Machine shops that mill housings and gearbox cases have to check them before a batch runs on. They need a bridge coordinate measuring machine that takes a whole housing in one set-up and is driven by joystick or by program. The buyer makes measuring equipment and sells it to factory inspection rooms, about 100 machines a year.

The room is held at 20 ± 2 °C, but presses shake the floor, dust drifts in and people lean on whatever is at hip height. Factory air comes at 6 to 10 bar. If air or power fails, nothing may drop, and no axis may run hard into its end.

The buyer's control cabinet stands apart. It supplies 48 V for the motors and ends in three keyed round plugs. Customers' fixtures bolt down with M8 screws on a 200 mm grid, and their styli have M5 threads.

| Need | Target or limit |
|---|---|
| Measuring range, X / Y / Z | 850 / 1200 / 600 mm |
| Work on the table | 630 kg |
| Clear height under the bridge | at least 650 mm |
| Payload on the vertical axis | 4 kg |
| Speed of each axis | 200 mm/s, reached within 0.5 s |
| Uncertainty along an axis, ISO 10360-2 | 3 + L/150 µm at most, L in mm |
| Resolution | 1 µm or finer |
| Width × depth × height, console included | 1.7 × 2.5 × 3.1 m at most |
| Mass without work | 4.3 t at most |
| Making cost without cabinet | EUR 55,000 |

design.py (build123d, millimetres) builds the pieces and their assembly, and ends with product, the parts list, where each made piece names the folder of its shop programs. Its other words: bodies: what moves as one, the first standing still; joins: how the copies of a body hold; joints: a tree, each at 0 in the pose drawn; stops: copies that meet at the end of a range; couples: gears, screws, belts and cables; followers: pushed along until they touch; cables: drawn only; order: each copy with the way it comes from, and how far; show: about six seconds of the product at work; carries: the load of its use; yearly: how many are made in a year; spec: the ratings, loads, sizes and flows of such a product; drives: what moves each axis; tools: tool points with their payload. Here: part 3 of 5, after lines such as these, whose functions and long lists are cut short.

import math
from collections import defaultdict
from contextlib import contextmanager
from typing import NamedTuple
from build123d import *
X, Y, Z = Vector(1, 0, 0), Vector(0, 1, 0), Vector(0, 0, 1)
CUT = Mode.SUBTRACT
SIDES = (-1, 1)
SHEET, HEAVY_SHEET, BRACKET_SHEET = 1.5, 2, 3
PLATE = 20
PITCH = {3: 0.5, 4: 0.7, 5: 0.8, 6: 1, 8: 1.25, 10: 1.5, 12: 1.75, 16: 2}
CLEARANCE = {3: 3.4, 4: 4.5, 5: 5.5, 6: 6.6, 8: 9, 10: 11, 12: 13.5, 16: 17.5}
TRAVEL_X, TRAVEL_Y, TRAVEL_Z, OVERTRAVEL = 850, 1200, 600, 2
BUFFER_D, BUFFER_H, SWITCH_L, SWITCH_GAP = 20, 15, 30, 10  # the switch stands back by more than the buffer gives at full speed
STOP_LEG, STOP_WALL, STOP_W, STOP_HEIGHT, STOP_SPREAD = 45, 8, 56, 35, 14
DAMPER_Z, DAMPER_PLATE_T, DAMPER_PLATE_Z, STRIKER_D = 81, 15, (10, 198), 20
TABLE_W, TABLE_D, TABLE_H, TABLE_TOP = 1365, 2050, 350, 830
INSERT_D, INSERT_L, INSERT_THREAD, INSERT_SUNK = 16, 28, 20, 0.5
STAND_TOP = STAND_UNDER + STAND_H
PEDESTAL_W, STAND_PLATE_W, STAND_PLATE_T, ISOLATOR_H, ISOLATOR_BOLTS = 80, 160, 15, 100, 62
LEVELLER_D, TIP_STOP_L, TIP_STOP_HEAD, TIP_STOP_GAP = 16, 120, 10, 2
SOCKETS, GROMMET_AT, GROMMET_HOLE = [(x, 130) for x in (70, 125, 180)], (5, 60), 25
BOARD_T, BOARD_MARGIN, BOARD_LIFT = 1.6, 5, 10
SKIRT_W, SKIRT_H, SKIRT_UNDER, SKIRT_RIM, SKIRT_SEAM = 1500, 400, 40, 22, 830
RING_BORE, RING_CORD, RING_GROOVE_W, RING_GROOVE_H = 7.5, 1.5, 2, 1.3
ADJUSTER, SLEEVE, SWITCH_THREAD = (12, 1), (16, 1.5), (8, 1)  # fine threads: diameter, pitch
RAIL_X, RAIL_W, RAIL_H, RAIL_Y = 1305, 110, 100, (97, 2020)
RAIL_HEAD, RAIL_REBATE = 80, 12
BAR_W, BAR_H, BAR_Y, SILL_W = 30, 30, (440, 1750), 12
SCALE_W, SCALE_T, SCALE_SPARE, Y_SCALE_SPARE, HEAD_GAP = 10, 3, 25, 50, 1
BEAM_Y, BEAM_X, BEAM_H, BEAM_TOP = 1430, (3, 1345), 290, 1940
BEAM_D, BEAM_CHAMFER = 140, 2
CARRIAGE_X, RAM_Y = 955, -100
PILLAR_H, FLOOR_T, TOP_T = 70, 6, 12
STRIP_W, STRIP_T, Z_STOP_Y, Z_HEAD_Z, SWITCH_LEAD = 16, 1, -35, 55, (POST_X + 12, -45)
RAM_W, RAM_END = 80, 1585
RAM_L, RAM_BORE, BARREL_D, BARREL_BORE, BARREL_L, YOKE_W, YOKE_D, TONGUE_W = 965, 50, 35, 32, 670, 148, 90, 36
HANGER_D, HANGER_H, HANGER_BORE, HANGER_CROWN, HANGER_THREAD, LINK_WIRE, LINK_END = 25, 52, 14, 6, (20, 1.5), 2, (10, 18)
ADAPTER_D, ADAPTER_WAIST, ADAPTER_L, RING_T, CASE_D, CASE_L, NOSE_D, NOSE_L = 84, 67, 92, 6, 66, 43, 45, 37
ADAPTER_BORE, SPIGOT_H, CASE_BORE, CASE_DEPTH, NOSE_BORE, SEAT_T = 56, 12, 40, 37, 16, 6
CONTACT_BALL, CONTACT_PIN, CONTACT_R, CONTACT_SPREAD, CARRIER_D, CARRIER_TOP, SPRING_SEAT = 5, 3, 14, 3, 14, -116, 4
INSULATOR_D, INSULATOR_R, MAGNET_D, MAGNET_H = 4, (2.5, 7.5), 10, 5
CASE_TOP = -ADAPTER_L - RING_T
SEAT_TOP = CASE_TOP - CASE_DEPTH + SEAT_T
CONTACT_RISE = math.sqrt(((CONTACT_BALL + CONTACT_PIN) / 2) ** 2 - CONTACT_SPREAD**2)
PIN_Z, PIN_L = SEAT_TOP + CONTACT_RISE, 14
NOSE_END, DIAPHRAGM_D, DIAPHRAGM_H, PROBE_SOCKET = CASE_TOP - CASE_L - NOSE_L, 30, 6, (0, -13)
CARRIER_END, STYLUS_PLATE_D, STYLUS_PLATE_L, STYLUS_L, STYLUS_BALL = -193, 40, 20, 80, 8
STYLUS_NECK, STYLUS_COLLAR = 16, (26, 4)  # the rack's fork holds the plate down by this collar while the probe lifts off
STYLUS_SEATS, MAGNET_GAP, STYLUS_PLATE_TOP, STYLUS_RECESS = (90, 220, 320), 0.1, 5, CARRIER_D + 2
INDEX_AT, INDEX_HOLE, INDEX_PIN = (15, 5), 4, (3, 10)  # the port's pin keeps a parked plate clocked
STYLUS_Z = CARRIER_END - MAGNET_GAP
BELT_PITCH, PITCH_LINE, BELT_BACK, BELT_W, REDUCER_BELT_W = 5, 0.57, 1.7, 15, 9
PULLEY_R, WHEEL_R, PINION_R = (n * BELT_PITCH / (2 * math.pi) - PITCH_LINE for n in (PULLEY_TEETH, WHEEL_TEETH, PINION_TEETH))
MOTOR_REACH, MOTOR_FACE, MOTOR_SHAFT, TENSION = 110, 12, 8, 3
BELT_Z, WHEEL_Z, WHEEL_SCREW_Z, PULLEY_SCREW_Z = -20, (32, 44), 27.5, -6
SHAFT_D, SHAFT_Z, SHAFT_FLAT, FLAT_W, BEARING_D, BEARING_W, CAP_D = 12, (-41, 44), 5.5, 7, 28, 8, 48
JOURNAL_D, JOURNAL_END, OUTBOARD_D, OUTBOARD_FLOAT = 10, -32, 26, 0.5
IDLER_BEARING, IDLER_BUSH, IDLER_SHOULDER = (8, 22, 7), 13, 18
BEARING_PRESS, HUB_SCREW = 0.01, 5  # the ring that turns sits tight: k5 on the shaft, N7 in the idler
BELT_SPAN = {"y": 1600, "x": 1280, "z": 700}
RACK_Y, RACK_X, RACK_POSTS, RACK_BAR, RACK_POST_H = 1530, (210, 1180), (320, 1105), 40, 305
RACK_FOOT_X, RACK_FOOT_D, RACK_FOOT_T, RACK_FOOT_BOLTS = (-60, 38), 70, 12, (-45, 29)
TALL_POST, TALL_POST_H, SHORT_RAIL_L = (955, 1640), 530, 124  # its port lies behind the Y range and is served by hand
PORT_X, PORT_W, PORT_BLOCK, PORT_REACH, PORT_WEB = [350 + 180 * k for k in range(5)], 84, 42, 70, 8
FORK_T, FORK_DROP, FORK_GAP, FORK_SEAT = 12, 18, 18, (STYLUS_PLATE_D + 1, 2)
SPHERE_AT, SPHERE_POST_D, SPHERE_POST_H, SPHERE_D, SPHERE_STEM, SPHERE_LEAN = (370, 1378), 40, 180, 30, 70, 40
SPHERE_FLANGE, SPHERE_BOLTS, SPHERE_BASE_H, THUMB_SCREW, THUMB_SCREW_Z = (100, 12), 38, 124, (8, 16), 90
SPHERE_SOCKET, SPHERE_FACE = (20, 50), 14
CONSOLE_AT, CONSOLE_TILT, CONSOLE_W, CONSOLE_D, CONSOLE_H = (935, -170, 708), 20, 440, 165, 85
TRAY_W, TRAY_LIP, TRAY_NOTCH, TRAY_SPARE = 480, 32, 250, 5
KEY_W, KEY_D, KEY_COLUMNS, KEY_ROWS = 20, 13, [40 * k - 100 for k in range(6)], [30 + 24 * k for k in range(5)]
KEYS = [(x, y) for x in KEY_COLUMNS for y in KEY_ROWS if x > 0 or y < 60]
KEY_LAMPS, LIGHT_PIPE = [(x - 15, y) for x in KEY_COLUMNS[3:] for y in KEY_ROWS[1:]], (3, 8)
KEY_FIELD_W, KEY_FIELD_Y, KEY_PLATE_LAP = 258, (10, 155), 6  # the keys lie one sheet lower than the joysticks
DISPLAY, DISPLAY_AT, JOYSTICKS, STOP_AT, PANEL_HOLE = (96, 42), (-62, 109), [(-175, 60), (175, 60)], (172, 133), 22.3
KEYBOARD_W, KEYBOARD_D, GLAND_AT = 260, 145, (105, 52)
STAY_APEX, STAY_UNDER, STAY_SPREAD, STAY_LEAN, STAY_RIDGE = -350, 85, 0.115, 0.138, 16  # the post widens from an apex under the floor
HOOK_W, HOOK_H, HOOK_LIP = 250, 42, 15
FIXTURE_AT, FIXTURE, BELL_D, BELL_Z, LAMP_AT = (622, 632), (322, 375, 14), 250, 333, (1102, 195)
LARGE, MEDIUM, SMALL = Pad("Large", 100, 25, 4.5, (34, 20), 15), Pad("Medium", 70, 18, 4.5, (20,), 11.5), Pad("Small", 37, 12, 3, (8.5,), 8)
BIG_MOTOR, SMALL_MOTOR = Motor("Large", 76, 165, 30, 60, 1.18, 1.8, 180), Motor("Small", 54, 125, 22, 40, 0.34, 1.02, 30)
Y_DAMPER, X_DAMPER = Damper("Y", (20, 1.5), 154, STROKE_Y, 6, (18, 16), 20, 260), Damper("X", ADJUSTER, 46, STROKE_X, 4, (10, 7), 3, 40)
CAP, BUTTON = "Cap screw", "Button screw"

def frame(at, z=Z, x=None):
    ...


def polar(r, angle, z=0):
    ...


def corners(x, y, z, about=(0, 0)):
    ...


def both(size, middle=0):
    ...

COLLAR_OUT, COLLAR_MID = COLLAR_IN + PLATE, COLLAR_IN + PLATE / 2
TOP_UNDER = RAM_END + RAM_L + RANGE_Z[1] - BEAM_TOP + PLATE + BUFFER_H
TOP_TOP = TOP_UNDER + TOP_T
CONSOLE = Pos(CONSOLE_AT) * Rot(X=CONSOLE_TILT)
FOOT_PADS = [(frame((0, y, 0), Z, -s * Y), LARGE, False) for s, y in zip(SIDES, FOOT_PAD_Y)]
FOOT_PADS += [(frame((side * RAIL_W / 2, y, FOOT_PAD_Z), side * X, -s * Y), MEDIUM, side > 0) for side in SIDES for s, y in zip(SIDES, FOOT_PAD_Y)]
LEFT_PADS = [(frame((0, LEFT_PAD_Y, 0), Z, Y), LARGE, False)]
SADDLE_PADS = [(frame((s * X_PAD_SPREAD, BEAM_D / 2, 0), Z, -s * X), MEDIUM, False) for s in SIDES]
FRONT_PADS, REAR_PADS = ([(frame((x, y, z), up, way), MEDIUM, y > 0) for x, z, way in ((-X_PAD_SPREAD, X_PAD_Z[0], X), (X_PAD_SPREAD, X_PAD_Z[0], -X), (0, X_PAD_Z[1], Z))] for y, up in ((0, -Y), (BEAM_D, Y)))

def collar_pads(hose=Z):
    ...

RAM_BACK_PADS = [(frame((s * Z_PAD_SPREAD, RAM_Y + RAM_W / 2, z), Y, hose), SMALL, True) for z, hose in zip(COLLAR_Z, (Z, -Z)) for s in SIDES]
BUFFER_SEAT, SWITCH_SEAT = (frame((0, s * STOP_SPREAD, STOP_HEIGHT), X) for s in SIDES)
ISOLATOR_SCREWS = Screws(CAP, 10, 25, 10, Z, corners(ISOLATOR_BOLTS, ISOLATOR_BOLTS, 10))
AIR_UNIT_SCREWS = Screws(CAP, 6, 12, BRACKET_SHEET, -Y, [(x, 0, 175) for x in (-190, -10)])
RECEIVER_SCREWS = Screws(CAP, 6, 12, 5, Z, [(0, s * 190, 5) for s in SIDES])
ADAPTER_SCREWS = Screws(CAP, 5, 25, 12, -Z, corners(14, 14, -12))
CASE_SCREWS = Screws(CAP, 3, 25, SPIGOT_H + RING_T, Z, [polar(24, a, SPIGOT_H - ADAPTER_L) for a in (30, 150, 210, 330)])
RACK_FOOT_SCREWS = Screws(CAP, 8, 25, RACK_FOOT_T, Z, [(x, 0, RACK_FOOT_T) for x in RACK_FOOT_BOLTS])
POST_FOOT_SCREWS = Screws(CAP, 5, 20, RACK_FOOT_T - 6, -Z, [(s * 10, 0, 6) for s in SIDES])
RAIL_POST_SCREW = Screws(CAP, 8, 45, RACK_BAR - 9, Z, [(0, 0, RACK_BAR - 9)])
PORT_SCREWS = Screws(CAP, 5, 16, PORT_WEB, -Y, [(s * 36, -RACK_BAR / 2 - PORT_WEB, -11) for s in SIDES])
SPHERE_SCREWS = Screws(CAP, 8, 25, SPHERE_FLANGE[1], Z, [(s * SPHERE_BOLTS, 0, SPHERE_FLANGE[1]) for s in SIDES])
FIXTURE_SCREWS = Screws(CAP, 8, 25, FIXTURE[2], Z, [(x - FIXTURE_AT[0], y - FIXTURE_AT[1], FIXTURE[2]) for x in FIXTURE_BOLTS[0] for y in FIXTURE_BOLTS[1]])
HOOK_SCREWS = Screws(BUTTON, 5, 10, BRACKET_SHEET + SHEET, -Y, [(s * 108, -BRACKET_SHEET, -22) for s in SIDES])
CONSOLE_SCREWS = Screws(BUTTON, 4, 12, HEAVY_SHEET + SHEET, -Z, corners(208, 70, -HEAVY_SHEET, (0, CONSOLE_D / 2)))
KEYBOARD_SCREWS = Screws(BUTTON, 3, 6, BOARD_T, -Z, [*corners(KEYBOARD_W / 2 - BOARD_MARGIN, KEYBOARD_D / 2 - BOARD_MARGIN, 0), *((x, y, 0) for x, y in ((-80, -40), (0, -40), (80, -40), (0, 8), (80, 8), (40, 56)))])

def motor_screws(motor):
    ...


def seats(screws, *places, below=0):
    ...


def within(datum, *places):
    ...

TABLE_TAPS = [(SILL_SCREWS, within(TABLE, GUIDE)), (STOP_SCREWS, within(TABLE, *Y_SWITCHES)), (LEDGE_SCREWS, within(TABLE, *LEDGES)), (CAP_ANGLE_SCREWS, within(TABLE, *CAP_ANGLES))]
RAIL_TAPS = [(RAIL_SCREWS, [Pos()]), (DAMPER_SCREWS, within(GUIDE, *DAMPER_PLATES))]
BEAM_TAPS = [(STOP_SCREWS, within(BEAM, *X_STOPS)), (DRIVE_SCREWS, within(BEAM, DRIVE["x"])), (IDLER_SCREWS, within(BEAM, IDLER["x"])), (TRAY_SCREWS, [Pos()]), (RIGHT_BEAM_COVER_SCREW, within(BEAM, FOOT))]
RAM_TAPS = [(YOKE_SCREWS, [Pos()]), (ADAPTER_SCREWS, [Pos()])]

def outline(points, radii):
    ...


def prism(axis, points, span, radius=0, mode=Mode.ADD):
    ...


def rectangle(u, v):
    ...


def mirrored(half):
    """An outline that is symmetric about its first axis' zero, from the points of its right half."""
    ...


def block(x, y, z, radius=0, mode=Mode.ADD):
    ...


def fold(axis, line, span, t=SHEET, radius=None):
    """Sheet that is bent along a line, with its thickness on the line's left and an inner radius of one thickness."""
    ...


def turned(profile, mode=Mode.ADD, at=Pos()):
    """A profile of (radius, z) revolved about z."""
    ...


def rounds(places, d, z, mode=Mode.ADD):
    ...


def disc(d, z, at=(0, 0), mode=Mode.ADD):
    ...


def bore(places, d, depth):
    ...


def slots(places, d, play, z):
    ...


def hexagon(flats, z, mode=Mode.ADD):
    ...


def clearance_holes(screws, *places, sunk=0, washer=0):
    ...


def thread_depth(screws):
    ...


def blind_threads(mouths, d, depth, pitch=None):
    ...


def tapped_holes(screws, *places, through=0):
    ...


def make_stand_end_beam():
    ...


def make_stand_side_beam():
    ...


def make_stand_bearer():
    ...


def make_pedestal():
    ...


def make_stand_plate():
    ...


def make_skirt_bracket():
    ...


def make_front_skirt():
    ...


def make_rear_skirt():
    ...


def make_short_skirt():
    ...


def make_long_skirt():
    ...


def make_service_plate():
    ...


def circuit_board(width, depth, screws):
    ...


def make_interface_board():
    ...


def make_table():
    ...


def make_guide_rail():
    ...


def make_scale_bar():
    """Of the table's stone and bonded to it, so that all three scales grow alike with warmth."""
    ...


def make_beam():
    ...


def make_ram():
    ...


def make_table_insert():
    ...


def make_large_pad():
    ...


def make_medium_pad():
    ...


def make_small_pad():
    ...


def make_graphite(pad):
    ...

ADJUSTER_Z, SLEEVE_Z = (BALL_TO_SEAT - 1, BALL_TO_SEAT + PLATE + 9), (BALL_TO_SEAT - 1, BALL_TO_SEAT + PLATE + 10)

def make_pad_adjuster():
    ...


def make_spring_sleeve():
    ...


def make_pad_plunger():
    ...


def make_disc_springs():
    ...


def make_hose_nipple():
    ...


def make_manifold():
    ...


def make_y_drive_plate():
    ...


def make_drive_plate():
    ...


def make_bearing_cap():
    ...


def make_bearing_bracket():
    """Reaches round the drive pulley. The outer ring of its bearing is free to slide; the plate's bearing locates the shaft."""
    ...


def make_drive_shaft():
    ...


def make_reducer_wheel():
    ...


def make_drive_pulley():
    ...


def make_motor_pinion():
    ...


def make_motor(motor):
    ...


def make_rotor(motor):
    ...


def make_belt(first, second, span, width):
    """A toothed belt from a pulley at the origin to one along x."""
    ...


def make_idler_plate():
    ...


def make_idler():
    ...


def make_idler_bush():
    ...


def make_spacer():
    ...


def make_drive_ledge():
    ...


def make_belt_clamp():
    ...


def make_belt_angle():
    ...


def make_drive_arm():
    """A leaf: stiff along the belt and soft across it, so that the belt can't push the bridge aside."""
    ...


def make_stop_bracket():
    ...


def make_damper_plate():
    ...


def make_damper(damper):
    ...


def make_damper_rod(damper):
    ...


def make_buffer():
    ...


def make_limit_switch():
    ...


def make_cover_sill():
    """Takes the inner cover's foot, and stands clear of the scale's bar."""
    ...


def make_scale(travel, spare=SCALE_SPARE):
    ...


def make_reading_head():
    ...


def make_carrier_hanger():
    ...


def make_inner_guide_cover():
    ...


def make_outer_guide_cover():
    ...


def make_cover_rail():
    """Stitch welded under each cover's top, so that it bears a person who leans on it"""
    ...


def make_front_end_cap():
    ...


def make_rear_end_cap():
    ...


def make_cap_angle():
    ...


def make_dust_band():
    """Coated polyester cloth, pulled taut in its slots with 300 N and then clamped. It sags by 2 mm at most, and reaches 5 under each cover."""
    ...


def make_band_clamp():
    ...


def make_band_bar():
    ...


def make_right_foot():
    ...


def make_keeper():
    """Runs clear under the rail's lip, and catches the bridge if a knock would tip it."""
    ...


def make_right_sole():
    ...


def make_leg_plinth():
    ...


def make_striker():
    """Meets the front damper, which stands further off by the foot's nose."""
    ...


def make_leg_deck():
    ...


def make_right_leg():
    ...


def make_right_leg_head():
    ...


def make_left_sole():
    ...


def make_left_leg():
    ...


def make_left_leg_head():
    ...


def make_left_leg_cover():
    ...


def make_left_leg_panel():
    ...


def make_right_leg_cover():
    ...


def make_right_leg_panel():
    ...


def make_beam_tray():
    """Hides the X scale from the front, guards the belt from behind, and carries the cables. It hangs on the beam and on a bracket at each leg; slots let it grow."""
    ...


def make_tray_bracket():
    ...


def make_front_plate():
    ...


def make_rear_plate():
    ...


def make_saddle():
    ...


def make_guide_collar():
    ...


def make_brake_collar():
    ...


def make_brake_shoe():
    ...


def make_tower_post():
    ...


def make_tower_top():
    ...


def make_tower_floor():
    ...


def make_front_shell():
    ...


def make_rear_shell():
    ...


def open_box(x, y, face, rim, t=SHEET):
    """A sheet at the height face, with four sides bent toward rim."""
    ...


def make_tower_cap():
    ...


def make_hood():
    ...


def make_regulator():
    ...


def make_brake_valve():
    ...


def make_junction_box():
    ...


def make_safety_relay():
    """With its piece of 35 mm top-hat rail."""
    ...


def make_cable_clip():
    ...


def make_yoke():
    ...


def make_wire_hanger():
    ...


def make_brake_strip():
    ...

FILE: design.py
def make_probe_adapter():
    """Slim at its lower end, so that it clears the rail's cover with the ram down and the right X damper pushed home."""
    with BuildPart() as adapter:
        r, inside = ADAPTER_D / 2, ADAPTER_BORE / 2
        turned([(NOSE_BORE / 2, 0), (r - 0.5, 0), (r, -0.5), (r, -50), (ADAPTER_WAIST / 2, -66), (ADAPTER_WAIST / 2, -ADAPTER_L), (inside + 0.5, -ADAPTER_L), (inside, 0.5 - ADAPTER_L), (inside, -12), (NOSE_BORE / 2, -12)])
        clearance_holes(ADAPTER_SCREWS)
        rounds(SPIGOT_SCREWS, 4, (-1, 12), CUT)
    return adapter.part


SPIGOT_SCREWS = [frame(polar(ADAPTER_BORE / 2 - 0.02, a, SPIGOT_H / 2 - ADAPTER_L), polar(1, a)) for a in (0, 120, 240)]
PROBE_LAMP = frame((0, -CASE_BORE / 2 - 6, CASE_TOP - 20), -Y, X)
CONTACT_SEATS, PIN_ROOT = (90, 210, 330), CONTACT_R + 3 - PIN_L
CONTACTS, PLATE_BALLS = ([Rot(Z=a) * Pos(CONTACT_R, s * CONTACT_SPREAD, z) for a in angles for s in SIDES] for angles, z in ((CONTACT_SEATS, SEAT_TOP), (STYLUS_SEATS, STYLUS_PLATE_TOP)))

CONTACT_PINS, STYLUS_PINS = ([frame((0, 0, z), polar(1, a)) for a in angles] for angles, z in ((CONTACT_SEATS, PIN_Z), (STYLUS_SEATS, STYLUS_Z + STYLUS_PLATE_TOP + CONTACT_RISE)))


def make_probe_ring():
    with BuildPart() as ring:
        r, spigot, top = ADAPTER_WAIST / 2 + 0.5, ADAPTER_BORE / 2 - 0.02, SPIGOT_H - ADAPTER_L
        turned([(0, top), (spigot - 0.5, top), (spigot, top - 0.5), (spigot, -ADAPTER_L), (r, -ADAPTER_L), (r, CASE_TOP), (0, CASE_TOP)])
        disc(11, (CASE_TOP, CASE_TOP + SPRING_SEAT), mode=CUT)
        disc(SWITCH_THREAD[0], (CASE_TOP, top), PROBE_SOCKET, CUT)
        clearance_holes(CASE_SCREWS)
    return ring.part


PROBE_SOCKET_Z = (CASE_TOP - 4, SPIGOT_H - ADAPTER_L + 10)


def make_probe_socket():
    with BuildPart() as socket:
        disc(SWITCH_THREAD[0], PROBE_SOCKET_Z)
        hexagon(10, (SPIGOT_H - ADAPTER_L, SPIGOT_H - ADAPTER_L + 2))
        disc(5.5, (PROBE_SOCKET_Z[1] - 7, PROBE_SOCKET_Z[1]), mode=CUT)
        block(both(1), (2, 3), (PROBE_SOCKET_Z[1] - 7, PROBE_SOCKET_Z[1]))  # key
    return socket.part


def make_probe_case():
    with BuildPart() as case:
        r, nose, shoulder, floor = CASE_D / 2, NOSE_D / 2, CASE_TOP - CASE_L, CASE_TOP - CASE_DEPTH
        end, recess = NOSE_END, DIAPHRAGM_D / 2
        turned([(CASE_BORE / 2 + 0.5, CASE_TOP), (r, CASE_TOP), (r, shoulder + 2), (r - 2, shoulder), (nose, shoulder), (nose, end + 2), (nose - 2, end), (recess, end), (recess, end + DIAPHRAGM_H), (NOSE_BORE / 2 + 2, end + DIAPHRAGM_H), (NOSE_BORE / 2 + 2, floor), (CASE_BORE / 2, floor), (CASE_BORE / 2, CASE_TOP - 0.5)])
        tapped_holes(CASE_SCREWS)
        rounds([PROBE_LAMP], 5.9, (-8, 8), CUT)
    return case.part


def make_diaphragm():
    """Shuts the nose against dirt and damp; its fold lets the carrier tilt and lift."""
    with BuildPart() as diaphragm:
        r, stem, wall = DIAPHRAGM_D / 2 - 0.02, CARRIER_D / 2 + 0.02, 0.4
        fold_r, top = (r + stem) / 2, DIAPHRAGM_H
        turned([(stem, 0), (stem + 1, 0), (stem + 1, wall), (fold_r, top - 1 - wall), (r - 1, wall), (r - 1, 0), (r, 0), (r, top), (r - 1, top), (r - 1, 2 * wall + 0.3), (fold_r, top - 1 + wall), (stem + 1, 2 * wall + 0.3), (stem + 1, 2), (stem, 2)])
    return diaphragm.part


def make_probe_seat():
    with BuildPart() as seat:
        turned(rectangle((NOSE_BORE / 2 + 1, CASE_BORE / 2 - 0.05), (SEAT_TOP - SEAT_T, SEAT_TOP)))
        bore(CONTACTS, CONTACT_BALL, CONTACT_BALL / 2)
    return seat.part


def make_stylus_carrier():
    """Its three pins sit in insulators, so that any one of them opens the circuit as it lifts off its balls."""
    with BuildPart() as carrier:
        r = CARRIER_D / 2
        turned([(0, CARRIER_TOP + 4), (3.3, CARRIER_TOP + 4), (3.8, CARRIER_TOP + 3.5), (3.8, CARRIER_TOP), (r, CARRIER_TOP), (r, CARRIER_END + 0.5), (r - 0.5, CARRIER_END), (0, CARRIER_END)])
        disc(MAGNET_D + 0.1, (CARRIER_END, CARRIER_END + MAGNET_H), mode=CUT)
        rounds(CONTACT_PINS, INSULATOR_D, INSULATOR_R, CUT)
        rounds(STYLUS_PINS, CONTACT_PIN + 0.05, (PIN_ROOT, r), CUT)
    return carrier.part


SPRING_WIRE, SPRING_D, SPRING_COILS, SPRING_FREE = 0.8, 10, 8, 29
SPRING_FITTED = CASE_TOP + SPRING_SEAT - CARRIER_TOP


def make_probe_spring():
    """Presses with 4.7 N, so that the probe trips at 0.3 to 0.5 N."""
    with BuildPart() as spring:
        turned(rectangle((SPRING_D / 2 - SPRING_WIRE, SPRING_D / 2), (0, SPRING_FITTED)))
    return spring.part


def make_stylus_plate():
    with BuildPart() as plate:
        r, recess, neck, top = STYLUS_PLATE_D / 2, STYLUS_RECESS / 2, STYLUS_NECK / 2, STYLUS_PLATE_TOP
        rim, ledge = STYLUS_COLLAR[0] / 2, STYLUS_COLLAR[1] - STYLUS_PLATE_L
        turned([(0, 0), (recess, 0), (recess, top - 1), (recess + 1, top), (r - 0.5, top), (r, top - 0.5), (r, -FORK_SEAT[1]), (neck, -FORK_SEAT[1]), (neck, ledge), (rim, ledge), (rim, 1 - STYLUS_PLATE_L), (rim - 1, -STYLUS_PLATE_L), (0, -STYLUS_PLATE_L)])
        blind_threads([frame((0, 0, -STYLUS_PLATE_L), -Z)], 5, 9)
        bore(PLATE_BALLS, CONTACT_BALL, CONTACT_BALL / 2)
        disc(INDEX_HOLE, (-FORK_SEAT[1], top), INDEX_AT, CUT)
    return plate.part


def make_stylus(length=STYLUS_L):
    """M5 stylus with a carbide stem and a ruby ball."""
    with BuildPart() as stylus:
        turned([(0, 7), (2.5, 7), (2.5, 0), (5.5, 0), (5.5, -14), (3, -20), (3, -length), (0, -length)])
        with Locations((0, 0, -length)):
            Sphere(STYLUS_BALL / 2)
    return stylus.part


# ---------------------------------------------------------------- stylus rack and reference sphere


def make_rack_foot():
    with BuildPart() as foot:
        block(RACK_FOOT_X, both(RACK_FOOT_D), (0, RACK_FOOT_T), 6)
        clearance_holes(RACK_FOOT_SCREWS)
        clearance_holes(POST_FOOT_SCREWS, sunk=6)
    return foot.part


def rack_post(height):
    block(both(RACK_BAR), both(RACK_BAR), (RACK_FOOT_T, RACK_FOOT_T + height))
    tapped_holes(POST_FOOT_SCREWS)
    tapped_holes(RAIL_POST_SCREW, Pos(0, 0, RACK_FOOT_T + height))


def make_rack_post():
    with BuildPart() as post:
        rack_post(RACK_POST_H)
    return post.part


def make_tall_post():
    with BuildPart() as post:
        rack_post(TALL_POST_H)
    return post.part


RAIL_SECTION = mirrored([(RACK_BAR / 2, 0), (RACK_BAR / 2, 15), (RACK_BAR / 2 - 6, 15), (RACK_BAR / 2 - 6, 23), (RACK_BAR / 2, 23), (RACK_BAR / 2, RACK_BAR)])


def rack_rail(span, posts, ports):
    prism("X", RAIL_SECTION, span)
    clearance_holes(RAIL_POST_SCREW, *(Pos(x, 0, 0) for x in posts), sunk=9)
    tapped_holes(PORT_SCREWS, *(Pos(x, 0, RACK_BAR) for x in ports))


def make_rack_rail():
    with BuildPart() as rail:
        rack_rail(RACK_X, RACK_POSTS, PORT_X)
    return rail.part


def make_short_rail():
    with BuildPart() as rail:
        rack_rail(both(SHORT_RAIL_L), [0], [0])
    return rail.part


PORT_PIN = Pos(INDEX_AT[0], INDEX_AT[1] - PORT_REACH, -FORK_DROP - 0.5)


def make_stylus_port():
    with BuildPart() as port:
        face, under = -RACK_BAR / 2, -FORK_DROP - FORK_T
        prism("X", [(-face, 0), (-face, PORT_BLOCK), (face - PORT_WEB, PORT_BLOCK), (face - PORT_WEB, under), (face, under), (face, 0)], both(PORT_BLOCK))
        block(both(PORT_W), (face - PORT_WEB, face), (under, 0))
        block(both(PORT_W), (-PORT_REACH - 22, face), (under, -FORK_DROP))
        slots([Pos(0, -PORT_REACH - 20, 0) * Rot(Z=90)], FORK_GAP, 40, (under, 0))
        disc(FORK_SEAT[0], (-FORK_DROP - FORK_SEAT[1], -FORK_DROP), (0, -PORT_REACH), CUT)
        bore([PORT_PIN], INDEX_PIN[0], FORK_T)
        clearance_holes(PORT_SCREWS)
    return port.part


SPHERE_SEAT = Pos(0, 0, SPHERE_POST_H) * Rot(Y=SPHERE_LEAN) * Pos(6, 0, -6)
SPHERE_SPIGOT_R, THUMB_SCREW_AXIS = SPHERE_SOCKET[0] / 2 - 0.02, frame((0, 0, THUMB_SCREW_Z), -Y)


def make_sphere_base():
    with BuildPart() as base:
        (flange, t), (d, depth), r, top = SPHERE_FLANGE, SPHERE_SOCKET, SPHERE_POST_D / 2, SPHERE_BASE_H
        turned([(0, 0), (flange / 2, 0), (flange / 2, t - 1), (flange / 2 - 1, t), (r, t), (r, top - 1), (r - 1, top), (d / 2 + 0.5, top), (d / 2, top - 0.5), (d / 2, top - depth), (0, top - depth)])
        clearance_holes(SPHERE_SCREWS)
        rounds([THUMB_SCREW_AXIS], THUMB_SCREW[0], (0, r), CUT)
    return base.part


def make_sphere_post():
    """Turns in its base, so that the stem leans away from the stylus in use."""
    with BuildPart() as post:
        r, low, end = SPHERE_POST_D / 2, SPHERE_BASE_H, SPHERE_BASE_H - SPHERE_SOCKET[1] + 2
        turned([(0, end), (SPHERE_SPIGOT_R - 1, end), (SPHERE_SPIGOT_R, end + 1), (SPHERE_SPIGOT_R, low), (r - 1, low), (r, low + 1), (r, SPHERE_POST_H - 1), (r - 1, SPHERE_POST_H), (0, SPHERE_POST_H)])
        rounds([SPHERE_SEAT], SPHERE_FACE, (0, 30), CUT)
        blind_threads([SPHERE_SEAT], 6, 11)
    return post.part


def make_thumb_screw():
    with BuildPart() as screw:
        d, length = THUMB_SCREW
        turned([(0, -length), (d / 2, -length), (d / 2, 0), (d, 0), (d, 12), (14.5, 12), (15, 12.5), (15, 17.5), (14.5, 18), (0, 18)])
    return screw.part


def make_sphere_stem():
    with BuildPart() as stem:
        turned([(0, -8), (3, -8), (3, 0), (6, 0), (6, 25), (4, 32), (4, SPHERE_STEM - SPHERE_D / 2 + 3), (0, SPHERE_STEM - SPHERE_D / 2 + 3)])
    return stem.part


def make_reference_sphere():
    with BuildPart() as sphere:
        with Locations((0, 0, SPHERE_STEM)):
            Sphere(SPHERE_D / 2)
        disc(8, (0, SPHERE_STEM - SPHERE_D / 2 + 3), mode=CUT)
    return sphere.part


# ---------------------------------------------------------------- console

STAY = frame((CONSOLE_AT[0], -BRACKET_SHEET, STAY_APEX), (0, -STAY_LEAN, 1), X)  # z runs up the post's ridge


def make_console_post():
    """One sheet, folded down its ridge; its edges lie on the hook, and its top under the tray."""
    back_edge = within(STAY, Pos(STAY.position + Vector(STAY_SPREAD, 0, 1)))[0].position
    wing = Vector(back_edge.X, back_edge.Y).normalized()
    tray = Plane(within(STAY, CONSOLE * Pos(0, 0, -HEAVY_SHEET))[0])
    with BuildPart() as post:
        fold("Z", [tuple(wing * 220)[:2], (0, 0), (-wing.X * 220, wing.Y * 220)][::-1], (STAY_UNDER - STAY_APEX, 1200), HEAVY_SHEET, STAY_RIDGE)
        tangent = (STAY_RIDGE + HEAVY_SHEET) * wing.Y / wing.X
        spread = math.hypot(back_edge.X, back_edge.Y) / back_edge.Z
        inward = Z.cross(wing) * HEAVY_SHEET
        under_tray = lambda s: min((tray.origin - wing * s - off).dot(tray.z_dir) / tray.z_dir.Z for off in (Vector(), inward))
        edge_at = lambda z: z * spread - HEAVY_SHEET * wing.X / wing.Y
        low, ridge_top = STAY_UNDER - STAY_APEX, under_tray(tangent / 4)
        high = under_tray(edge_at(under_tray(edge_at(ridge_top))))
        waste = [(tangent + 2, low), (edge_at(low + 22), low + 22), (edge_at(high), high), (tangent + 6, under_tray(tangent + 6)), (tangent + 6, ridge_top), (tangent, ridge_top), (tangent, 1210), (230, 1210), (230, low)]
        for s in SIDES:
            face = Plane((0, 0, 0), x_dir=(s * wing.X, wing.Y, 0), z_dir=Vector(s * wing.X, wing.Y, 0).cross(Z))
            extrude(face * outline(waste, []), amount=3, both=True, mode=CUT)
        block(both(2 * tangent * wing.X + 1), (0, 40), (ridge_top, 1210), mode=CUT)
    return post.part


def make_console_hook():
    """Lies on the skirt's rim with its lip behind it, so that the console hangs while its screws are out."""
    with BuildPart() as hook:
        back = SKIRT_RIM + 2 * BRACKET_SHEET
        fold("X", [(back, -HOOK_LIP), (back, BRACKET_SHEET), (-BRACKET_SHEET, BRACKET_SHEET), (-BRACKET_SHEET, -HOOK_H)], both(HOOK_W), BRACKET_SHEET)
        rounds(seats(HOOK_SCREWS), CLEARANCE[5], (-BRACKET_SHEET, 0), CUT)
    return hook.part


def make_console_tray():
    with BuildPart() as tray:
        t, half, front, back = HEAVY_SHEET, TRAY_W / 2, -TRAY_SPARE, CONSOLE_D + TRAY_SPARE
        fold("Y", [(-half, TRAY_LIP), (-half, -t), (half, -t), (half, TRAY_LIP)], (front + 2 * t, back), t)
        fold("X", [(front, TRAY_LIP), (front, -t), (back, -t)], both(TRAY_W - 4 * t), t)
        prism("Y", rectangle(both(TRAY_NOTCH), (14, 2 * TRAY_LIP)), (front, 0), 3, CUT)
        clearance_holes(CONSOLE_SCREWS)
    return tray.part


CONSOLE_GLAND = frame((CONSOLE_W / 2, *GLAND_AT), X)
PANEL_Z = (CONSOLE_H - HEAVY_SHEET, CONSOLE_H)


def make_console_case():
    with BuildPart() as case:
        open_box(both(CONSOLE_W), (0, CONSOLE_D), 0, PANEL_Z[0])
        clearance_holes(CONSOLE_SCREWS)
        bore([CONSOLE_GLAND], 12.2, SHEET)
    return case.part


def make_console_panel():
    with BuildPart() as panel:
        block(both(CONSOLE_W), (0, CONSOLE_D), PANEL_Z, 3)
        block(both(KEY_FIELD_W), KEY_FIELD_Y, PANEL_Z, 2, CUT)
        rounds([Pos(*at, 0) for at in (*JOYSTICKS, STOP_AT)], PANEL_HOLE, PANEL_Z, CUT)
        rounds([Pos(p[0], p[1], 0) for p in CONSOLE_SCREWS.points], 4, PANEL_Z, CUT)  # clinch studs
    return panel.part


def make_key_plate():
    with BuildPart() as plate:
        z = (PANEL_Z[0] - HEAVY_SHEET, PANEL_Z[0])
        block(both(KEY_FIELD_W + 2 * KEY_PLATE_LAP), (KEY_FIELD_Y[0] - KEY_PLATE_LAP, KEY_FIELD_Y[1] + KEY_PLATE_LAP), z, 3)
        for x, y in KEYS:
            block(both(KEY_W + 1, x), both(KEY_D + 1, y), z, 2, CUT)
        block(both(DISPLAY[0] + 1, DISPLAY_AT[0]), both(DISPLAY[1] + 1, DISPLAY_AT[1]), z, 1, CUT)
        rounds([Pos(*at, 0) for at in KEY_LAMPS], LIGHT_PIPE[0] + 0.2, z, CUT)
        rounds([Pos(p[0], p[1] + CONSOLE_D / 2, 0) for p in KEYBOARD_SCREWS.points], 4.2, z, CUT)  # clinch standoffs
    return plate.part


def make_light_pipe():
    with BuildPart() as pipe:
        r, length = LIGHT_PIPE[0] / 2, LIGHT_PIPE[1]
        turned([(0, -length), (r, -length), (r, 0), (r + 0.7, 0), (r + 0.7, 0.4), (r - 0.5, 1), (0, 1)])
    return pipe.part


def make_console_pillar():
    with BuildPart() as pillar:
        turned([(0, SHEET), (4.5, SHEET), (5, SHEET + 0.5), (5, PANEL_Z[0] - 0.5), (4.5, PANEL_Z[0]), (0, PANEL_Z[0])])
        blind_threads([Pos(0, 0, PANEL_Z[0]), frame((0, 0, SHEET), -Z)], 4, 11)
    return pillar.part


def make_console_board():
    with BuildPart() as board:
        circuit_board(KEYBOARD_W, KEYBOARD_D, KEYBOARD_SCREWS)
    return board.part


def make_key():
    with BuildPart() as key:
        block(both(12), both(12), (0, 5))
        block(both(KEY_W), both(KEY_D), (5, BOARD_LIFT + 3), 2)
        chamfer(key.faces().sort_by(Axis.Z)[-1].edges(), 1)
    return key.part


def make_display():
    with BuildPart() as display:
        block(both(DISPLAY[0]), both(DISPLAY[1]), (0, BOARD_LIFT + 0.5), 1)
    return display.part


def make_joystick():
    with BuildPart() as stick:
        boot = [(r + k, z + 4 * (1 - k // 3)) for r, z in ((23, 6), (19, 15), (15, 24), (10, 33)) for k in (3, 0)]
        turned([(0, -45), (10, -45), (10, -16), (11, -16), (11, 0), (27, 0), (27, 4), *boot, (5, 44), (5, 52), (8, 56), (8, 74), (6, 77), (0, 77)])
    return stick.part


def make_stop_collar():
    with BuildPart() as base:
        turned([(5, -50), (10, -50), (10, -16), (11, -16), (11, 0), (26, 0), (26, 2), (15, 4), (14, 14), (5, 14)])
    return base.part


def make_stop_button():
    with BuildPart() as button:
        turned([(0, 0), (5, 0), (5, 14), (10, 14), (10, 20), (18, 20), (18, 27), (14, 31), (0, 32)])
    return button.part


# ---------------------------------------------------------------- bought units of the base


def make_isolator():
    with BuildPart() as isolator:
        block(both(STAND_PLATE_W), both(STAND_PLATE_W), (0, ISOLATOR_SCREWS.grip), 10)
        turned([(0, 10), (70, 10), (72, 45), (70, 80), (55, 84), (55, ISOLATOR_H), (0, ISOLATOR_H)])
        clearance_holes(ISOLATOR_SCREWS)
    return isolator.part


def make_levelling_foot():
    with BuildPart() as foot:
        r = LEVELLER_D / 2
        turned([(0, 0), (55, 0), (55, 5), (20, 11), (r, 11), (r, STAND_TOP + 22), (0, STAND_TOP + 22)])
        hexagon(11, (STAND_TOP + 22, STAND_TOP + 36))
    return foot.part


def make_air_unit():
    """Shut-off valve, two filters, regulator with gauge, and solenoid valve with pressure switch."""
    with BuildPart() as unit:
        block((-210, 10), (BRACKET_SHEET, 58), (145, 185), 3)
        rounds([Pos(x, 32, 0) for x in (-150, -100)], 40, (35, 145))
        disc(36, (90, 145), (-50, 32))
        rounds([frame((-50, 58, 165), Y)], 40, (0, 18))
        rounds([frame((-190, 58, 160), Y)], 14, (0, 25))  # G1/4 inlet
        block((-20, 10), (15, 50), (100, 145), 3)
        tapped_holes(AIR_UNIT_SCREWS, through=12)
    return unit.part


def make_air_receiver():
    with BuildPart() as receiver:
        block(both(40), both(410), (0, RECEIVER_SCREWS.grip), 5)
        turned([(0, -170), (35, -162), (55, -135), (55, 135), (35, 162), (0, 170)], at=frame((0, 0, 58), Y))
        clearance_holes(RECEIVER_SCREWS)
    return receiver.part


def make_grommet():
    with BuildPart() as grommet:
        r, back = GROMMET_HOLE / 2, -BRACKET_SHEET
        turned([(r - 3, back - 3), (r + 3, back - 3), (r + 3, back), (r, back), (r, 0), (r + 1, 0), (r - 0.5, 3), (r - 3, 3)])
    return grommet.part


def make_socket():
    with BuildPart() as socket:
        turned([(0, -25), (9, -25), (9, -17), (10, -17), (10, 0), (15, 0), (15, 3), (12, 3), (12, 20), (10, 20), (10, 6), (0, 6)])
        block(both(2), (8.5, 10), (6, 20))  # key
    return socket.part


# ---------------------------------------------------------------- the owner's workpiece, fixture and lamp

BELL_FRONT, BELL_FEET = -135, corners(80, 122, 0, (0, 42))


def make_fixture():
    with BuildPart() as fixture:
        block(both(FIXTURE[0]), both(FIXTURE[1]), (0, FIXTURE[2]), 4)
        rounds([Pos(p) for p in BELL_FEET], 22, (FIXTURE[2], BELL_Z - 140))
        clearance_holes(FIXTURE_SCREWS)
    return fixture.part


def make_workpiece():
    """A clutch housing, with its bell toward the operator."""
    r, axis = BELL_D / 2, frame((0, BELL_FRONT, 0), Y, X)
    with BuildPart() as housing:
        turned([(r - 8, 0), (r + 4, 0), (r + 4, 14), (r, 14), (r - 22, 130), (r - 30, 330), (40, 345), (24, 345), (24, 70), (44, 70), (50, 120), (r - 30, 120)], at=axis)
        prism("Y", [(-125, -40), (-160, -20), (-162, 50), (-120, 130), (-20, 150), (50, 140), (95, 85), (60, 108), (0, 124), (-62, 108), (-108, 62), (-124, 0)], (BELL_FRONT + 2, BELL_FRONT + 60), [0, 10, 10, 20, 20, 20, 0, 0, 0, 0, 0, 0])
        for k in range(8):
            extrude(axis * Rot(Z=45 * k) * Plane.XZ.location * outline([(42, 80), (r - 12, 35), (r - 24, 124), (42, 124)], []), amount=3, both=True)
        rounds([axis * Pos(polar(r + 6, 45 * k + 20)) for k in range(8)], 22, (0, 18))
        rounds([axis * Pos(polar(r + 7, 45 * k + 20)) for k in range(8)], 10, (0, 16), CUT)
        rounds([Pos(p) for p in BELL_FEET], 30, (-140, -60))
    return housing.part


def make_lamp_base():
    with BuildPart() as base:
        block(both(80), both(76), (0, 28), 4)
    return base.part


def make_lamp_neck():
    with BuildPart() as neck:
        turned([(0, 28), (22, 28), (22, 138), (18, 143), (0, 143)], at=Pos(8, 10, 0))
        with BuildLine() as path:
            FilletPolyline((8, 10, 143), (8, 10, 470), (-14, 10, 530), radius=200)
        with BuildSketch(Plane((8, 10, 143))):
            Circle(8)
        sweep(path=path.line)
        block((-90, -12), (-30, 50), (480, 580), mode=CUT)
    return neck.part


def make_lamp_head():
    with BuildPart() as head:
        prism("Y", [(-12, 485), (-12, 575), (-55, 580), (-95, 603), (-95, 490), (-60, 480)], (-25, 45), 6)
    return head.part


# ---------------------------------------------------------------- standard parts

HEADS = {CAP: {3: (5.5, 3), 4: (7, 4), 5: (8.5, 5), 6: (10, 6), 8: (13, 8), 10: (16, 10), 12: (18, 12)}, BUTTON: {3: (5.7, 1.65), 4: (7.6, 2.2), 5: (9.5, 2.75), 6: (10.5, 3.3)}}


def make_screw(kind, d, length):
    across, high = HEADS[kind][d]
    with BuildPart() as screw:
        crown = [(across / 2, 0.9 * high), (0.45 * across, high)] if kind == CAP else [(across / 2, 0.15 * high), (0.43 * across, 0.45 * high), (0.22 * across, high)]
        turned([(0, -length), (0.4 * d, -length), (d / 2, 0.1 * d - length), (d / 2, 0), (across / 2, 0), *crown, (0, high)])
        hexagon(d * (0.8 if kind == CAP else 0.6), (0.45 * high, high), CUT)
    return screw.part


def make_hex_bolt(d, length, flats, high):
    with BuildPart() as bolt:
        hexagon(flats, (0, high))
        disc(d, (-length, 0))
    return bolt.part


def make_nut(d, flats, high):
    with BuildPart() as nut:
        hexagon(flats, (0, high))
        disc(d, (0, high), mode=CUT)
    return nut.part


def make_pin(d, z, inside=0):
    with BuildPart() as pin:
        turned(rectangle((inside / 2, d / 2), z))
    return pin.part


def make_ball(d):
    with BuildPart() as ball:
        Sphere(d / 2)
    return ball.part


def make_o_ring():
    with BuildPart() as ring:
        Torus((RING_BORE + RING_CORD) / 2, RING_CORD / 2)
    return ring.part


def make_pillar(length):
    with BuildPart() as pillar:
        hexagon(8, (0, length))
        disc(5, (-7, 0))
        bore([Pos(0, 0, length)], 5, 8)
    return pillar.part


def make_clinch_nut(d, shank, across):
    with BuildPart() as nut:
        turned([(d / 2, -0.9), (shank / 2, -0.9), (shank / 2, 0), (across / 2, 0), (across / 2, 2), (d / 2, 2)])
    return nut.part


def make_gland():
    with BuildPart() as gland:
        hexagon(15, (0, 3.5))
        turned([(3.5, -8), (6, -8), (6, 5.5), (8.3, 5.5), (8.3, 16), (6, 22), (3.5, 22)])
        disc(7, (0, 3.5), mode=CUT)
    return gland.part


def make_led():
    with BuildPart() as led:
        turned([(0, 0), (2.9, 0), (2.9, 1), (2.5, 1), (2.5, 6.1), (1.7, 7.9), (0, 8.6)])
        block(both(3), both(0.5), (-4, 0))
    return led.part


# ---------------------------------------------------------------- parts list

STEEL, SHEET_STEEL, TURNING_STEEL, SHAFT_STEEL, STAINLESS = "mild steel S235", "steel DC01", "free-cutting steel 11SMnPb30", "steel C45", "stainless steel 303"
ALU, ALU_SHEET, ALU_PROFILE = "aluminium 6061-T6", "aluminium 5052-H32", "aluminium 6063-T6"
GREY, WARM_GREY, DARK, BLACK, BEIGE, STONE = "#a3a7aa paint", "#8f8b83 paint", "#34363c paint", "#141518 paint", "#bdb8a8 paint", "#3c3f3e granite"
BRIGHT, ZINC, BLACKENED = "aluminium", "zinc steel", "blackened steel"
GRANITE_DENSITY = 2.9e-3


def thread(place, d, pitch, z, male=False):
    return {"male": male, "d": d, "pitch": pitch, "from": (place * Pos(0, 0, z[0])).position, "to": (place * Pos(0, 0, z[1])).position}


def threads(screws, places=(), depth=None):
    return [thread(seat, screws.d, PITCH[screws.d], (0, -(depth or thread_depth(screws)))) for seat in seats(screws, *places, below=screws.grip)]


def pad_threads(pads):
    return [thread(place, *(SLEEVE if sprung else ADJUSTER), (pad.seat + PLATE, pad.seat)) for place, pad, sprung in pads]


def made(maker, material, finish, **more):
    return maker, {"folder": maker.__name__.removeprefix("make_"), "material": material, "finish": finish, **more}


def bought(maker, sold_as, finish=None, grams=None, **more):
    return maker, {"bought": sold_as, **({"finish": finish} if finish else {}), **({"grams": grams} if grams else {}), **more}


def granite(maker, what, volume, taps):
    return bought(maker, f"lapped granite {what}{' with bonded inserts' * bool(taps)}, DIN 876", STONE, round(volume * GRANITE_DENSITY, -2), material="granite", threads=[t for screws, places in taps for t in threads(screws, places)])


def motor_parts(motor, grams):
    unit = f"DC servo motor 48 V {motor.torque} N m with tachometer"
    return {f"{motor.name} motor": bought(lambda: make_motor(motor), unit, BLACK, grams * 0.7, threads=threads(motor_screws(motor), depth=10)), f"{motor.name} rotor": bought(lambda: make_rotor(motor), unit, "steel", grams * 0.3)}


def damper_parts(damper):
    unit = f"hydraulic shock absorber M{damper.thread[0]} x {damper.thread[1]}, {damper.stroke} stroke, {damper.joules} J, adjustable from 0.1 m/s, with return spring"
    body = bought(lambda: make_damper(damper), unit, BLACKENED, damper.grams * 0.9, threads=[thread(Pos(), *damper.thread, damper.body, True)])
    return {f"{damper.name} damper": body, f"{damper.name} damper rod": bought(lambda: make_damper_rod(damper), unit, "steel", damper.grams * 0.1)}


def bearing_parts(number, hole, land, outside, width):
    return {f"Inner ring {number}": bought(lambda: make_pin(land, (0, width), hole), f"BEARING {number}"), f"Outer ring {number}": bought(lambda: make_pin(outside, (0, width), land + 0.04), f"BEARING {number}")}


def pillar_part(length):
    return bought(lambda: make_pillar(length), f"hexagon pillar M5 x {length}, male and female", ZINC, 1 + length // 3, threads=[thread(Pos(), 5, PITCH[5], (0, -7), True), thread(Pos(), 5, PITCH[5], (length, length - 8))])


def set_screw_thread(d, z, r):
    return [thread(frame((0, 0, z), -X), d, PITCH[d], r)]


PARTS = {
    "Stand end beam": made(make_stand_end_beam, STEEL, DARK),
    "Stand side beam": made(make_stand_side_beam, STEEL, DARK),
    "Stand bearer": made(make_stand_bearer, STEEL, DARK),
    "Pedestal": made(make_pedestal, STEEL, DARK),
    "Stand plate": made(make_stand_plate, STEEL, DARK, threads=[thread(Pos(), LEVELLER_D, PITCH[LEVELLER_D], (0, -STAND_PLATE_T))]),
    "Skirt bracket": made(make_skirt_bracket, STEEL, DARK),
    "Front skirt": made(make_front_skirt, SHEET_STEEL, GREY),
    "Rear skirt": made(make_rear_skirt, SHEET_STEEL, GREY),
    "Short skirt": made(make_short_skirt, SHEET_STEEL, GREY),
    "Long skirt": made(make_long_skirt, SHEET_STEEL, GREY),
    "Service plate": made(make_service_plate, SHEET_STEEL, ZINC),
    "Interface board": made(make_interface_board, "FR4", "green plastic"),
    "Table insert": made(make_table_insert, STAINLESS, "stainless steel", threads=[thread(Pos(), 8, PITCH[8], (0, -INSERT_THREAD))]),
    "Large pad": made(make_large_pad, ALU, BRIGHT),
    "Medium pad": made(make_medium_pad, ALU, BRIGHT),
    "Small pad": made(make_small_pad, ALU, BRIGHT),
    "Pad adjuster": made(make_pad_adjuster, "alloy steel 42CrMo4", BLACKENED, threads=[thread(Pos(), *ADJUSTER, ADJUSTER_Z, True)]),
    "Spring sleeve": made(make_spring_sleeve, TURNING_STEEL, BLACKENED, threads=[thread(Pos(), *SLEEVE, SLEEVE_Z, True)]),
    "Pad plunger": made(make_pad_plunger, "alloy steel 42CrMo4", BLACKENED),
    "Y drive plate": made(make_y_drive_plate, ALU, BRIGHT),
    "Drive plate": made(make_drive_plate, ALU, BRIGHT),
    "Bearing cap": made(make_bearing_cap, SHEET_STEEL, ZINC),
    "Bearing bracket": made(make_bearing_bracket, ALU, BRIGHT),
    "Drive shaft": made(make_drive_shaft, SHAFT_STEEL, "steel"),
    "Reducer wheel": made(make_reducer_wheel, ALU, BRIGHT),
    "Idler plate": made(make_idler_plate, ALU, BRIGHT),
    "Idler bush": made(make_idler_bush, STAINLESS, "stainless steel"),
    "Spacer": made(make_spacer, ALU, BRIGHT),
    "Drive ledge": made(make_drive_ledge, ALU, BRIGHT),
    "Belt angle": made(make_belt_angle, ALU_PROFILE, BRIGHT),
    "Drive arm": made(make_drive_arm, STEEL, ZINC),
    "Stop bracket": made(make_stop_bracket, ALU_PROFILE, BRIGHT, threads=[thread(Rot(Z=180) * BUFFER_SEAT, *X_DAMPER.thread, (0, -STOP_WALL))]),
    "Damper plate": made(make_damper_plate, STEEL, ZINC, threads=[thread(frame((0, 0, RAIL_H + DAMPER_Z), Y), *Y_DAMPER.thread, (0, DAMPER_PLATE_T))]),
    "Cover sill": made(make_cover_sill, STEEL, ZINC),
    "Carrier hanger": made(make_carrier_hanger, SHEET_STEEL, ZINC),
    "Inner guide cover": made(make_inner_guide_cover, SHEET_STEEL, GREY),
    "Outer guide cover": made(make_outer_guide_cover, SHEET_STEEL, GREY),
    "Cover rail": made(make_cover_rail, STEEL, GREY),
    "Front end cap": made(make_front_end_cap, SHEET_STEEL, GREY),
    "Rear end cap": made(make_rear_end_cap, SHEET_STEEL, GREY),
    "Cap angle": made(make_cap_angle, ALU_PROFILE, BRIGHT),
    "Dust band": made(make_dust_band, "fabric", "#26282e rubber"),
    "Band clamp": made(make_band_clamp, STEEL, ZINC),
    "Band bar": made(make_band_bar, ALU, "black aluminium"),
    "Right foot": made(make_right_foot, "aluminium A356", BRIGHT, threads=pad_threads(FOOT_PADS)),
    "Keeper": made(make_keeper, STEEL, ZINC),
    "Right sole": made(make_right_sole, STEEL, DARK),
    "Leg plinth": made(make_leg_plinth, STEEL, DARK),
    "Striker": made(make_striker, STEEL, DARK),
    "Leg deck": made(make_leg_deck, STEEL, DARK),
    "Right leg": made(make_right_leg, STEEL, DARK),
    "Right leg head": made(make_right_leg_head, STEEL, DARK),
    "Left sole": made(make_left_sole, STEEL, DARK, threads=pad_threads(LEFT_PADS)),
    "Left leg": made(make_left_leg, STEEL, DARK),
    "Left leg head": made(make_left_leg_head, STEEL, DARK),
    "Left leg cover": made(make_left_leg_cover, SHEET_STEEL, GREY),
    "Left leg panel": made(make_left_leg_panel, SHEET_STEEL, GREY),
    "Right leg cover": made(make_right_leg_cover, SHEET_STEEL, GREY),
    "Right leg panel": made(make_right_leg_panel, SHEET_STEEL, GREY),
    "Beam tray": made(make_beam_tray, ALU_SHEET, BLACK),
    "Tray bracket": made(make_tray_bracket, STEEL, DARK),
    "Front plate": made(make_front_plate, ALU, BRIGHT, threads=pad_threads(FRONT_PADS + RAM_BACK_PADS)),
    "Rear plate": made(make_rear_plate, ALU, BRIGHT, threads=pad_threads(REAR_PADS)),
    "Saddle": made(make_saddle, ALU, BRIGHT, threads=pad_threads(SADDLE_PADS)),

    "Guide collar": made(make_guide_collar, ALU, BRIGHT, threads=pad_threads(collar_pads())),
    "Brake collar": made(make_brake_collar, ALU, BRIGHT),
    "Brake shoe": made(make_brake_shoe, "phosphor bronze", "bronze"),
    "Tower post": made(make_tower_post, ALU, BRIGHT),
    "Tower top": made(make_tower_top, ALU, BRIGHT, threads=[thread(Pos(COLLAR_MID, RAM_Y + Z_STOP_Y, 0), *SWITCH_THREAD, (TOP_UNDER, TOP_TOP)), thread(Pos(0, RAM_Y, 0), *HANGER_THREAD, (TOP_UNDER, TOP_TOP))]),
    "Tower floor": made(make_tower_floor, ALU, BRIGHT),
    "Front shell": made(make_front_shell, ALU_SHEET, GREY),
    "Rear shell": made(make_rear_shell, ALU_SHEET, GREY),
    "Tower cap": made(make_tower_cap, ALU_SHEET, "#41434f paint"),
    "Hood": made(make_hood, ALU_SHEET, GREY),
    "Yoke": made(make_yoke, STEEL, ZINC),
    "Wire hanger": made(make_wire_hanger, TURNING_STEEL, BLACKENED, threads=[thread(Pos(), *HANGER_THREAD, (-3, -TOP_T), True)]),
    "Brake strip": made(make_brake_strip, STEEL, BLACKENED),
    "Probe adapter": made(make_probe_adapter, ALU, BEIGE),
    "Probe ring": made(make_probe_ring, ALU, "black aluminium"),
    "Probe case": made(make_probe_case, ALU, BEIGE),
    "Probe seat": made(make_probe_seat, "phenolic laminate", "brown plastic"),
    "Stylus carrier": made(make_stylus_carrier, ALU, "dark grey aluminium"),
    "Probe spring": made(make_probe_spring, "spring steel", "steel"),
    "Stylus plate": made(make_stylus_plate, TURNING_STEEL, "nickel"),
    "Rack foot": made(make_rack_foot, ALU, BRIGHT),
    "Rack post": made(make_rack_post, ALU, BRIGHT),
    "Tall post": made(make_tall_post, ALU, BRIGHT),
    "Rack rail": made(make_rack_rail, ALU_PROFILE, BRIGHT),
    "Short rail": made(make_short_rail, ALU_PROFILE, BRIGHT),
    "Stylus port": made(make_stylus_port, ALU, "black aluminium"),
    "Sphere base": made(make_sphere_base, ALU, "grey aluminium"),
    "Sphere post": made(make_sphere_post, TURNING_STEEL, BLACKENED),
    "Console post": made(make_console_post, SHEET_STEEL, WARM_GREY),
    "Console hook": made(make_console_hook, SHEET_STEEL, WARM_GREY),
    "Console tray": made(make_console_tray, SHEET_STEEL, WARM_GREY),
    "Console case": made(make_console_case, ALU_SHEET, DARK),
    "Console panel": made(make_console_panel, ALU_SHEET, "#dfe5ec paint"),
    "Key plate": made(make_key_plate, ALU_SHEET, "#dfe5ec paint"),
    "Console pillar": made(make_console_pillar, ALU, BRIGHT),
    "Console board": made(make_console_board, "FR4", "green plastic"),
    "Table": granite(make_table, "surface plate", TABLE_W * TABLE_D * TABLE_H, TABLE_TAPS),
    "Guide rail": granite(make_guide_rail, "straight edge", (RAIL_W * RAIL_H - RAIL_REBATE * (RAIL_H - RAIL_HEAD)) * (RAIL_Y[1] - RAIL_Y[0]), RAIL_TAPS),
    "Scale bar": granite(make_scale_bar, "parallel", BAR_W * BAR_H * (BAR_Y[1] - BAR_Y[0]), []),
    "Beam": granite(make_beam, "beam", BEAM_D * BEAM_H * (BEAM_X[1] - BEAM_X[0]), BEAM_TAPS),
    "Ram": granite(make_ram, "square column", RAM_W**2 * RAM_L - math.pi / 4 * RAM_BORE**2 * (BARREL_L + 60), RAM_TAPS),
    "Isolator": bought(make_isolator, "elastomer vibration isolator, 25 kN", "black rubber", 9000),
    "Levelling foot": bought(make_levelling_foot, "levelling foot M16, 25 kN", ZINC, 1100, threads=[thread(Pos(), LEVELLER_D, PITCH[LEVELLER_D], (11, STAND_TOP + 22), True)]),
    "Air unit": bought(make_air_unit, "air service unit G1/4: shut-off valve, two filters, 5 bar regulator with gauge, 24 V solenoid valve, pressure switch", "dark grey plastic", 1600, threads=threads(AIR_UNIT_SCREWS, depth=12)),
    "Air receiver": bought(make_air_receiver, "air receiver 2.5 l, 11 bar, with check valve", "blue paint", 2600),
    "Socket": bought(make_socket, "keyed circular panel socket M20, 16 A", "nickel", 60, threads=[thread(Pos(), 20, 1.5, (0, -17), True)]),
    "Grommet": bought(make_grommet, "rubber grommet, 19 bore, for a 25 hole in 3 mm sheet", "black rubber", 3, material="rubber"),
    "Large graphite": bought(lambda: make_graphite(LARGE), "porous graphite disc 96 x 4.5", "#2a2a2a graphite", 58),
    "Medium graphite": bought(lambda: make_graphite(MEDIUM), "porous graphite disc 66 x 4.5", "#2a2a2a graphite", 27),
    "Small graphite": bought(lambda: make_graphite(SMALL), "porous graphite disc 33 x 3", "#2a2a2a graphite", 5),
    "Medium disc springs": bought(make_disc_springs, "stack of 14 disc springs DIN 2093 A10 in 7 nested pairs, 8.75 long when free", BLACKENED, 3),
    "Small disc springs": bought(make_disc_springs, "stack of 12 disc springs DIN 2093 A10 in series, 9 long when free", BLACKENED, 3),
    "Hose nipple": bought(make_hose_nipple, "barbed nipple M5 for 4 mm hose", "brass", 2, threads=[thread(Pos(), 5, PITCH[5], (0, -4), True)]),
    "Manifold": bought(make_manifold, "push-in air manifold, 10 x 4 mm and two end ports, each shut while it has no hose", "blue plastic", 90),
    "Regulator": bought(make_regulator, "precision relieving pressure regulator, 0.5 to 6 bar, with a pressure switch on its outlet", "dark grey plastic", 160),
    "Brake valve": bought(make_brake_valve, "3/2 solenoid valve 24 V 2 W, vents without current", "dark grey plastic", 110),
    "Junction box": bought(make_junction_box, "passive signal distributor with keyed sockets", "yellow plastic", 70),
    "Safety relay": bought(make_safety_relay, "two-channel safety relay 24 V 2.5 W on a top-hat rail: cross-fault detection, monitored reset, two force-guided contacts 6 A", "yellow plastic", 220),
    "Cable clip": bought(make_cable_clip, "cable clamp for two leads of 4 to 6 mm", "black plastic", 4),
    **motor_parts(BIG_MOTOR, 2400),
    **motor_parts(SMALL_MOTOR, 1050),
    **bearing_parts(6001, SHAFT_D, 17.1, BEARING_D, BEARING_W),
    **bearing_parts(6000, JOURNAL_D, 15.1, OUTBOARD_D, BEARING_W),
    **bearing_parts(608, IDLER_BEARING[0], 12.5, *IDLER_BEARING[1:]),
    "Drive pulley": bought(make_drive_pulley, "flanged timing pulley HTD 24-5M-15", BRIGHT, 55, threads=set_screw_thread(HUB_SCREW, PULLEY_SCREW_Z, (14, 6))),
    "Idler": bought(make_idler, "flanged idler pulley HTD 24-5M-15, bored for two 608", BRIGHT, 42),
    "Motor pinion": bought(make_motor_pinion, "flanged timing pulley HTD 12-5M-09", "steel", 35, threads=set_screw_thread(3, WHEEL_SCREW_Z, (10, 4))),
    "Reducer belt": bought(lambda: make_belt(WHEEL_R, PINION_R, MOTOR_REACH, REDUCER_BELT_W), "toothed belt HTD 450-5M-09", "black rubber", 15, material="rubber"),
    "Y belt": bought(lambda: make_belt(PULLEY_R, PULLEY_R, BELT_SPAN["y"], BELT_W), "toothed belt HTD 3320-5M-15", "black rubber", 190, material="rubber"),
    "X belt": bought(lambda: make_belt(PULLEY_R, PULLEY_R, BELT_SPAN["x"], BELT_W), "toothed belt HTD 2680-5M-15", "black rubber", 150, material="rubber"),
    "Z belt": bought(lambda: make_belt(PULLEY_R, PULLEY_R, BELT_SPAN["z"], BELT_W), "toothed belt HTD 1520-5M-15", "black rubber", 85, material="rubber"),
    "Belt clamp": bought(make_belt_clamp, "toothed belt clamp plate HTD 5M-15", BRIGHT, 25),
    "Buffer": bought(make_buffer, "rubber buffer 20 x 15 with M6 stud", "black rubber", 12, threads=[thread(Pos(), 6, PITCH[6], (0, -6), True)]),
    **damper_parts(Y_DAMPER),
    **damper_parts(X_DAMPER),
    "Limit switch": bought(make_limit_switch, "optical limit switch M8 x 1, trips at 12 mm, 24 V, with a floating contact, normally closed", "nickel", 15, threads=[thread(Pos(), *SWITCH_THREAD, (BUFFER_H - SWITCH_GAP, BUFFER_H - SWITCH_GAP - SWITCH_L), True)]),
    "Y scale": bought(lambda: make_scale(TRAVEL_Y, Y_SCALE_SPARE), "glass scale 1300, 20 um grating", "#b9a45c glass", 100, material="glass"),
    "X scale": bought(lambda: make_scale(TRAVEL_X), "glass scale 900, 20 um grating", "#b9a45c glass", 70, material="glass"),
    "Z scale": bought(lambda: make_scale(TRAVEL_Z), "glass scale 650, 20 um grating", "#b9a45c glass", 50, material="glass"),
    "Reading head": bought(make_reading_head, "optical linear encoder head 5 V, 0.5 um", "dark grey paint", 80),
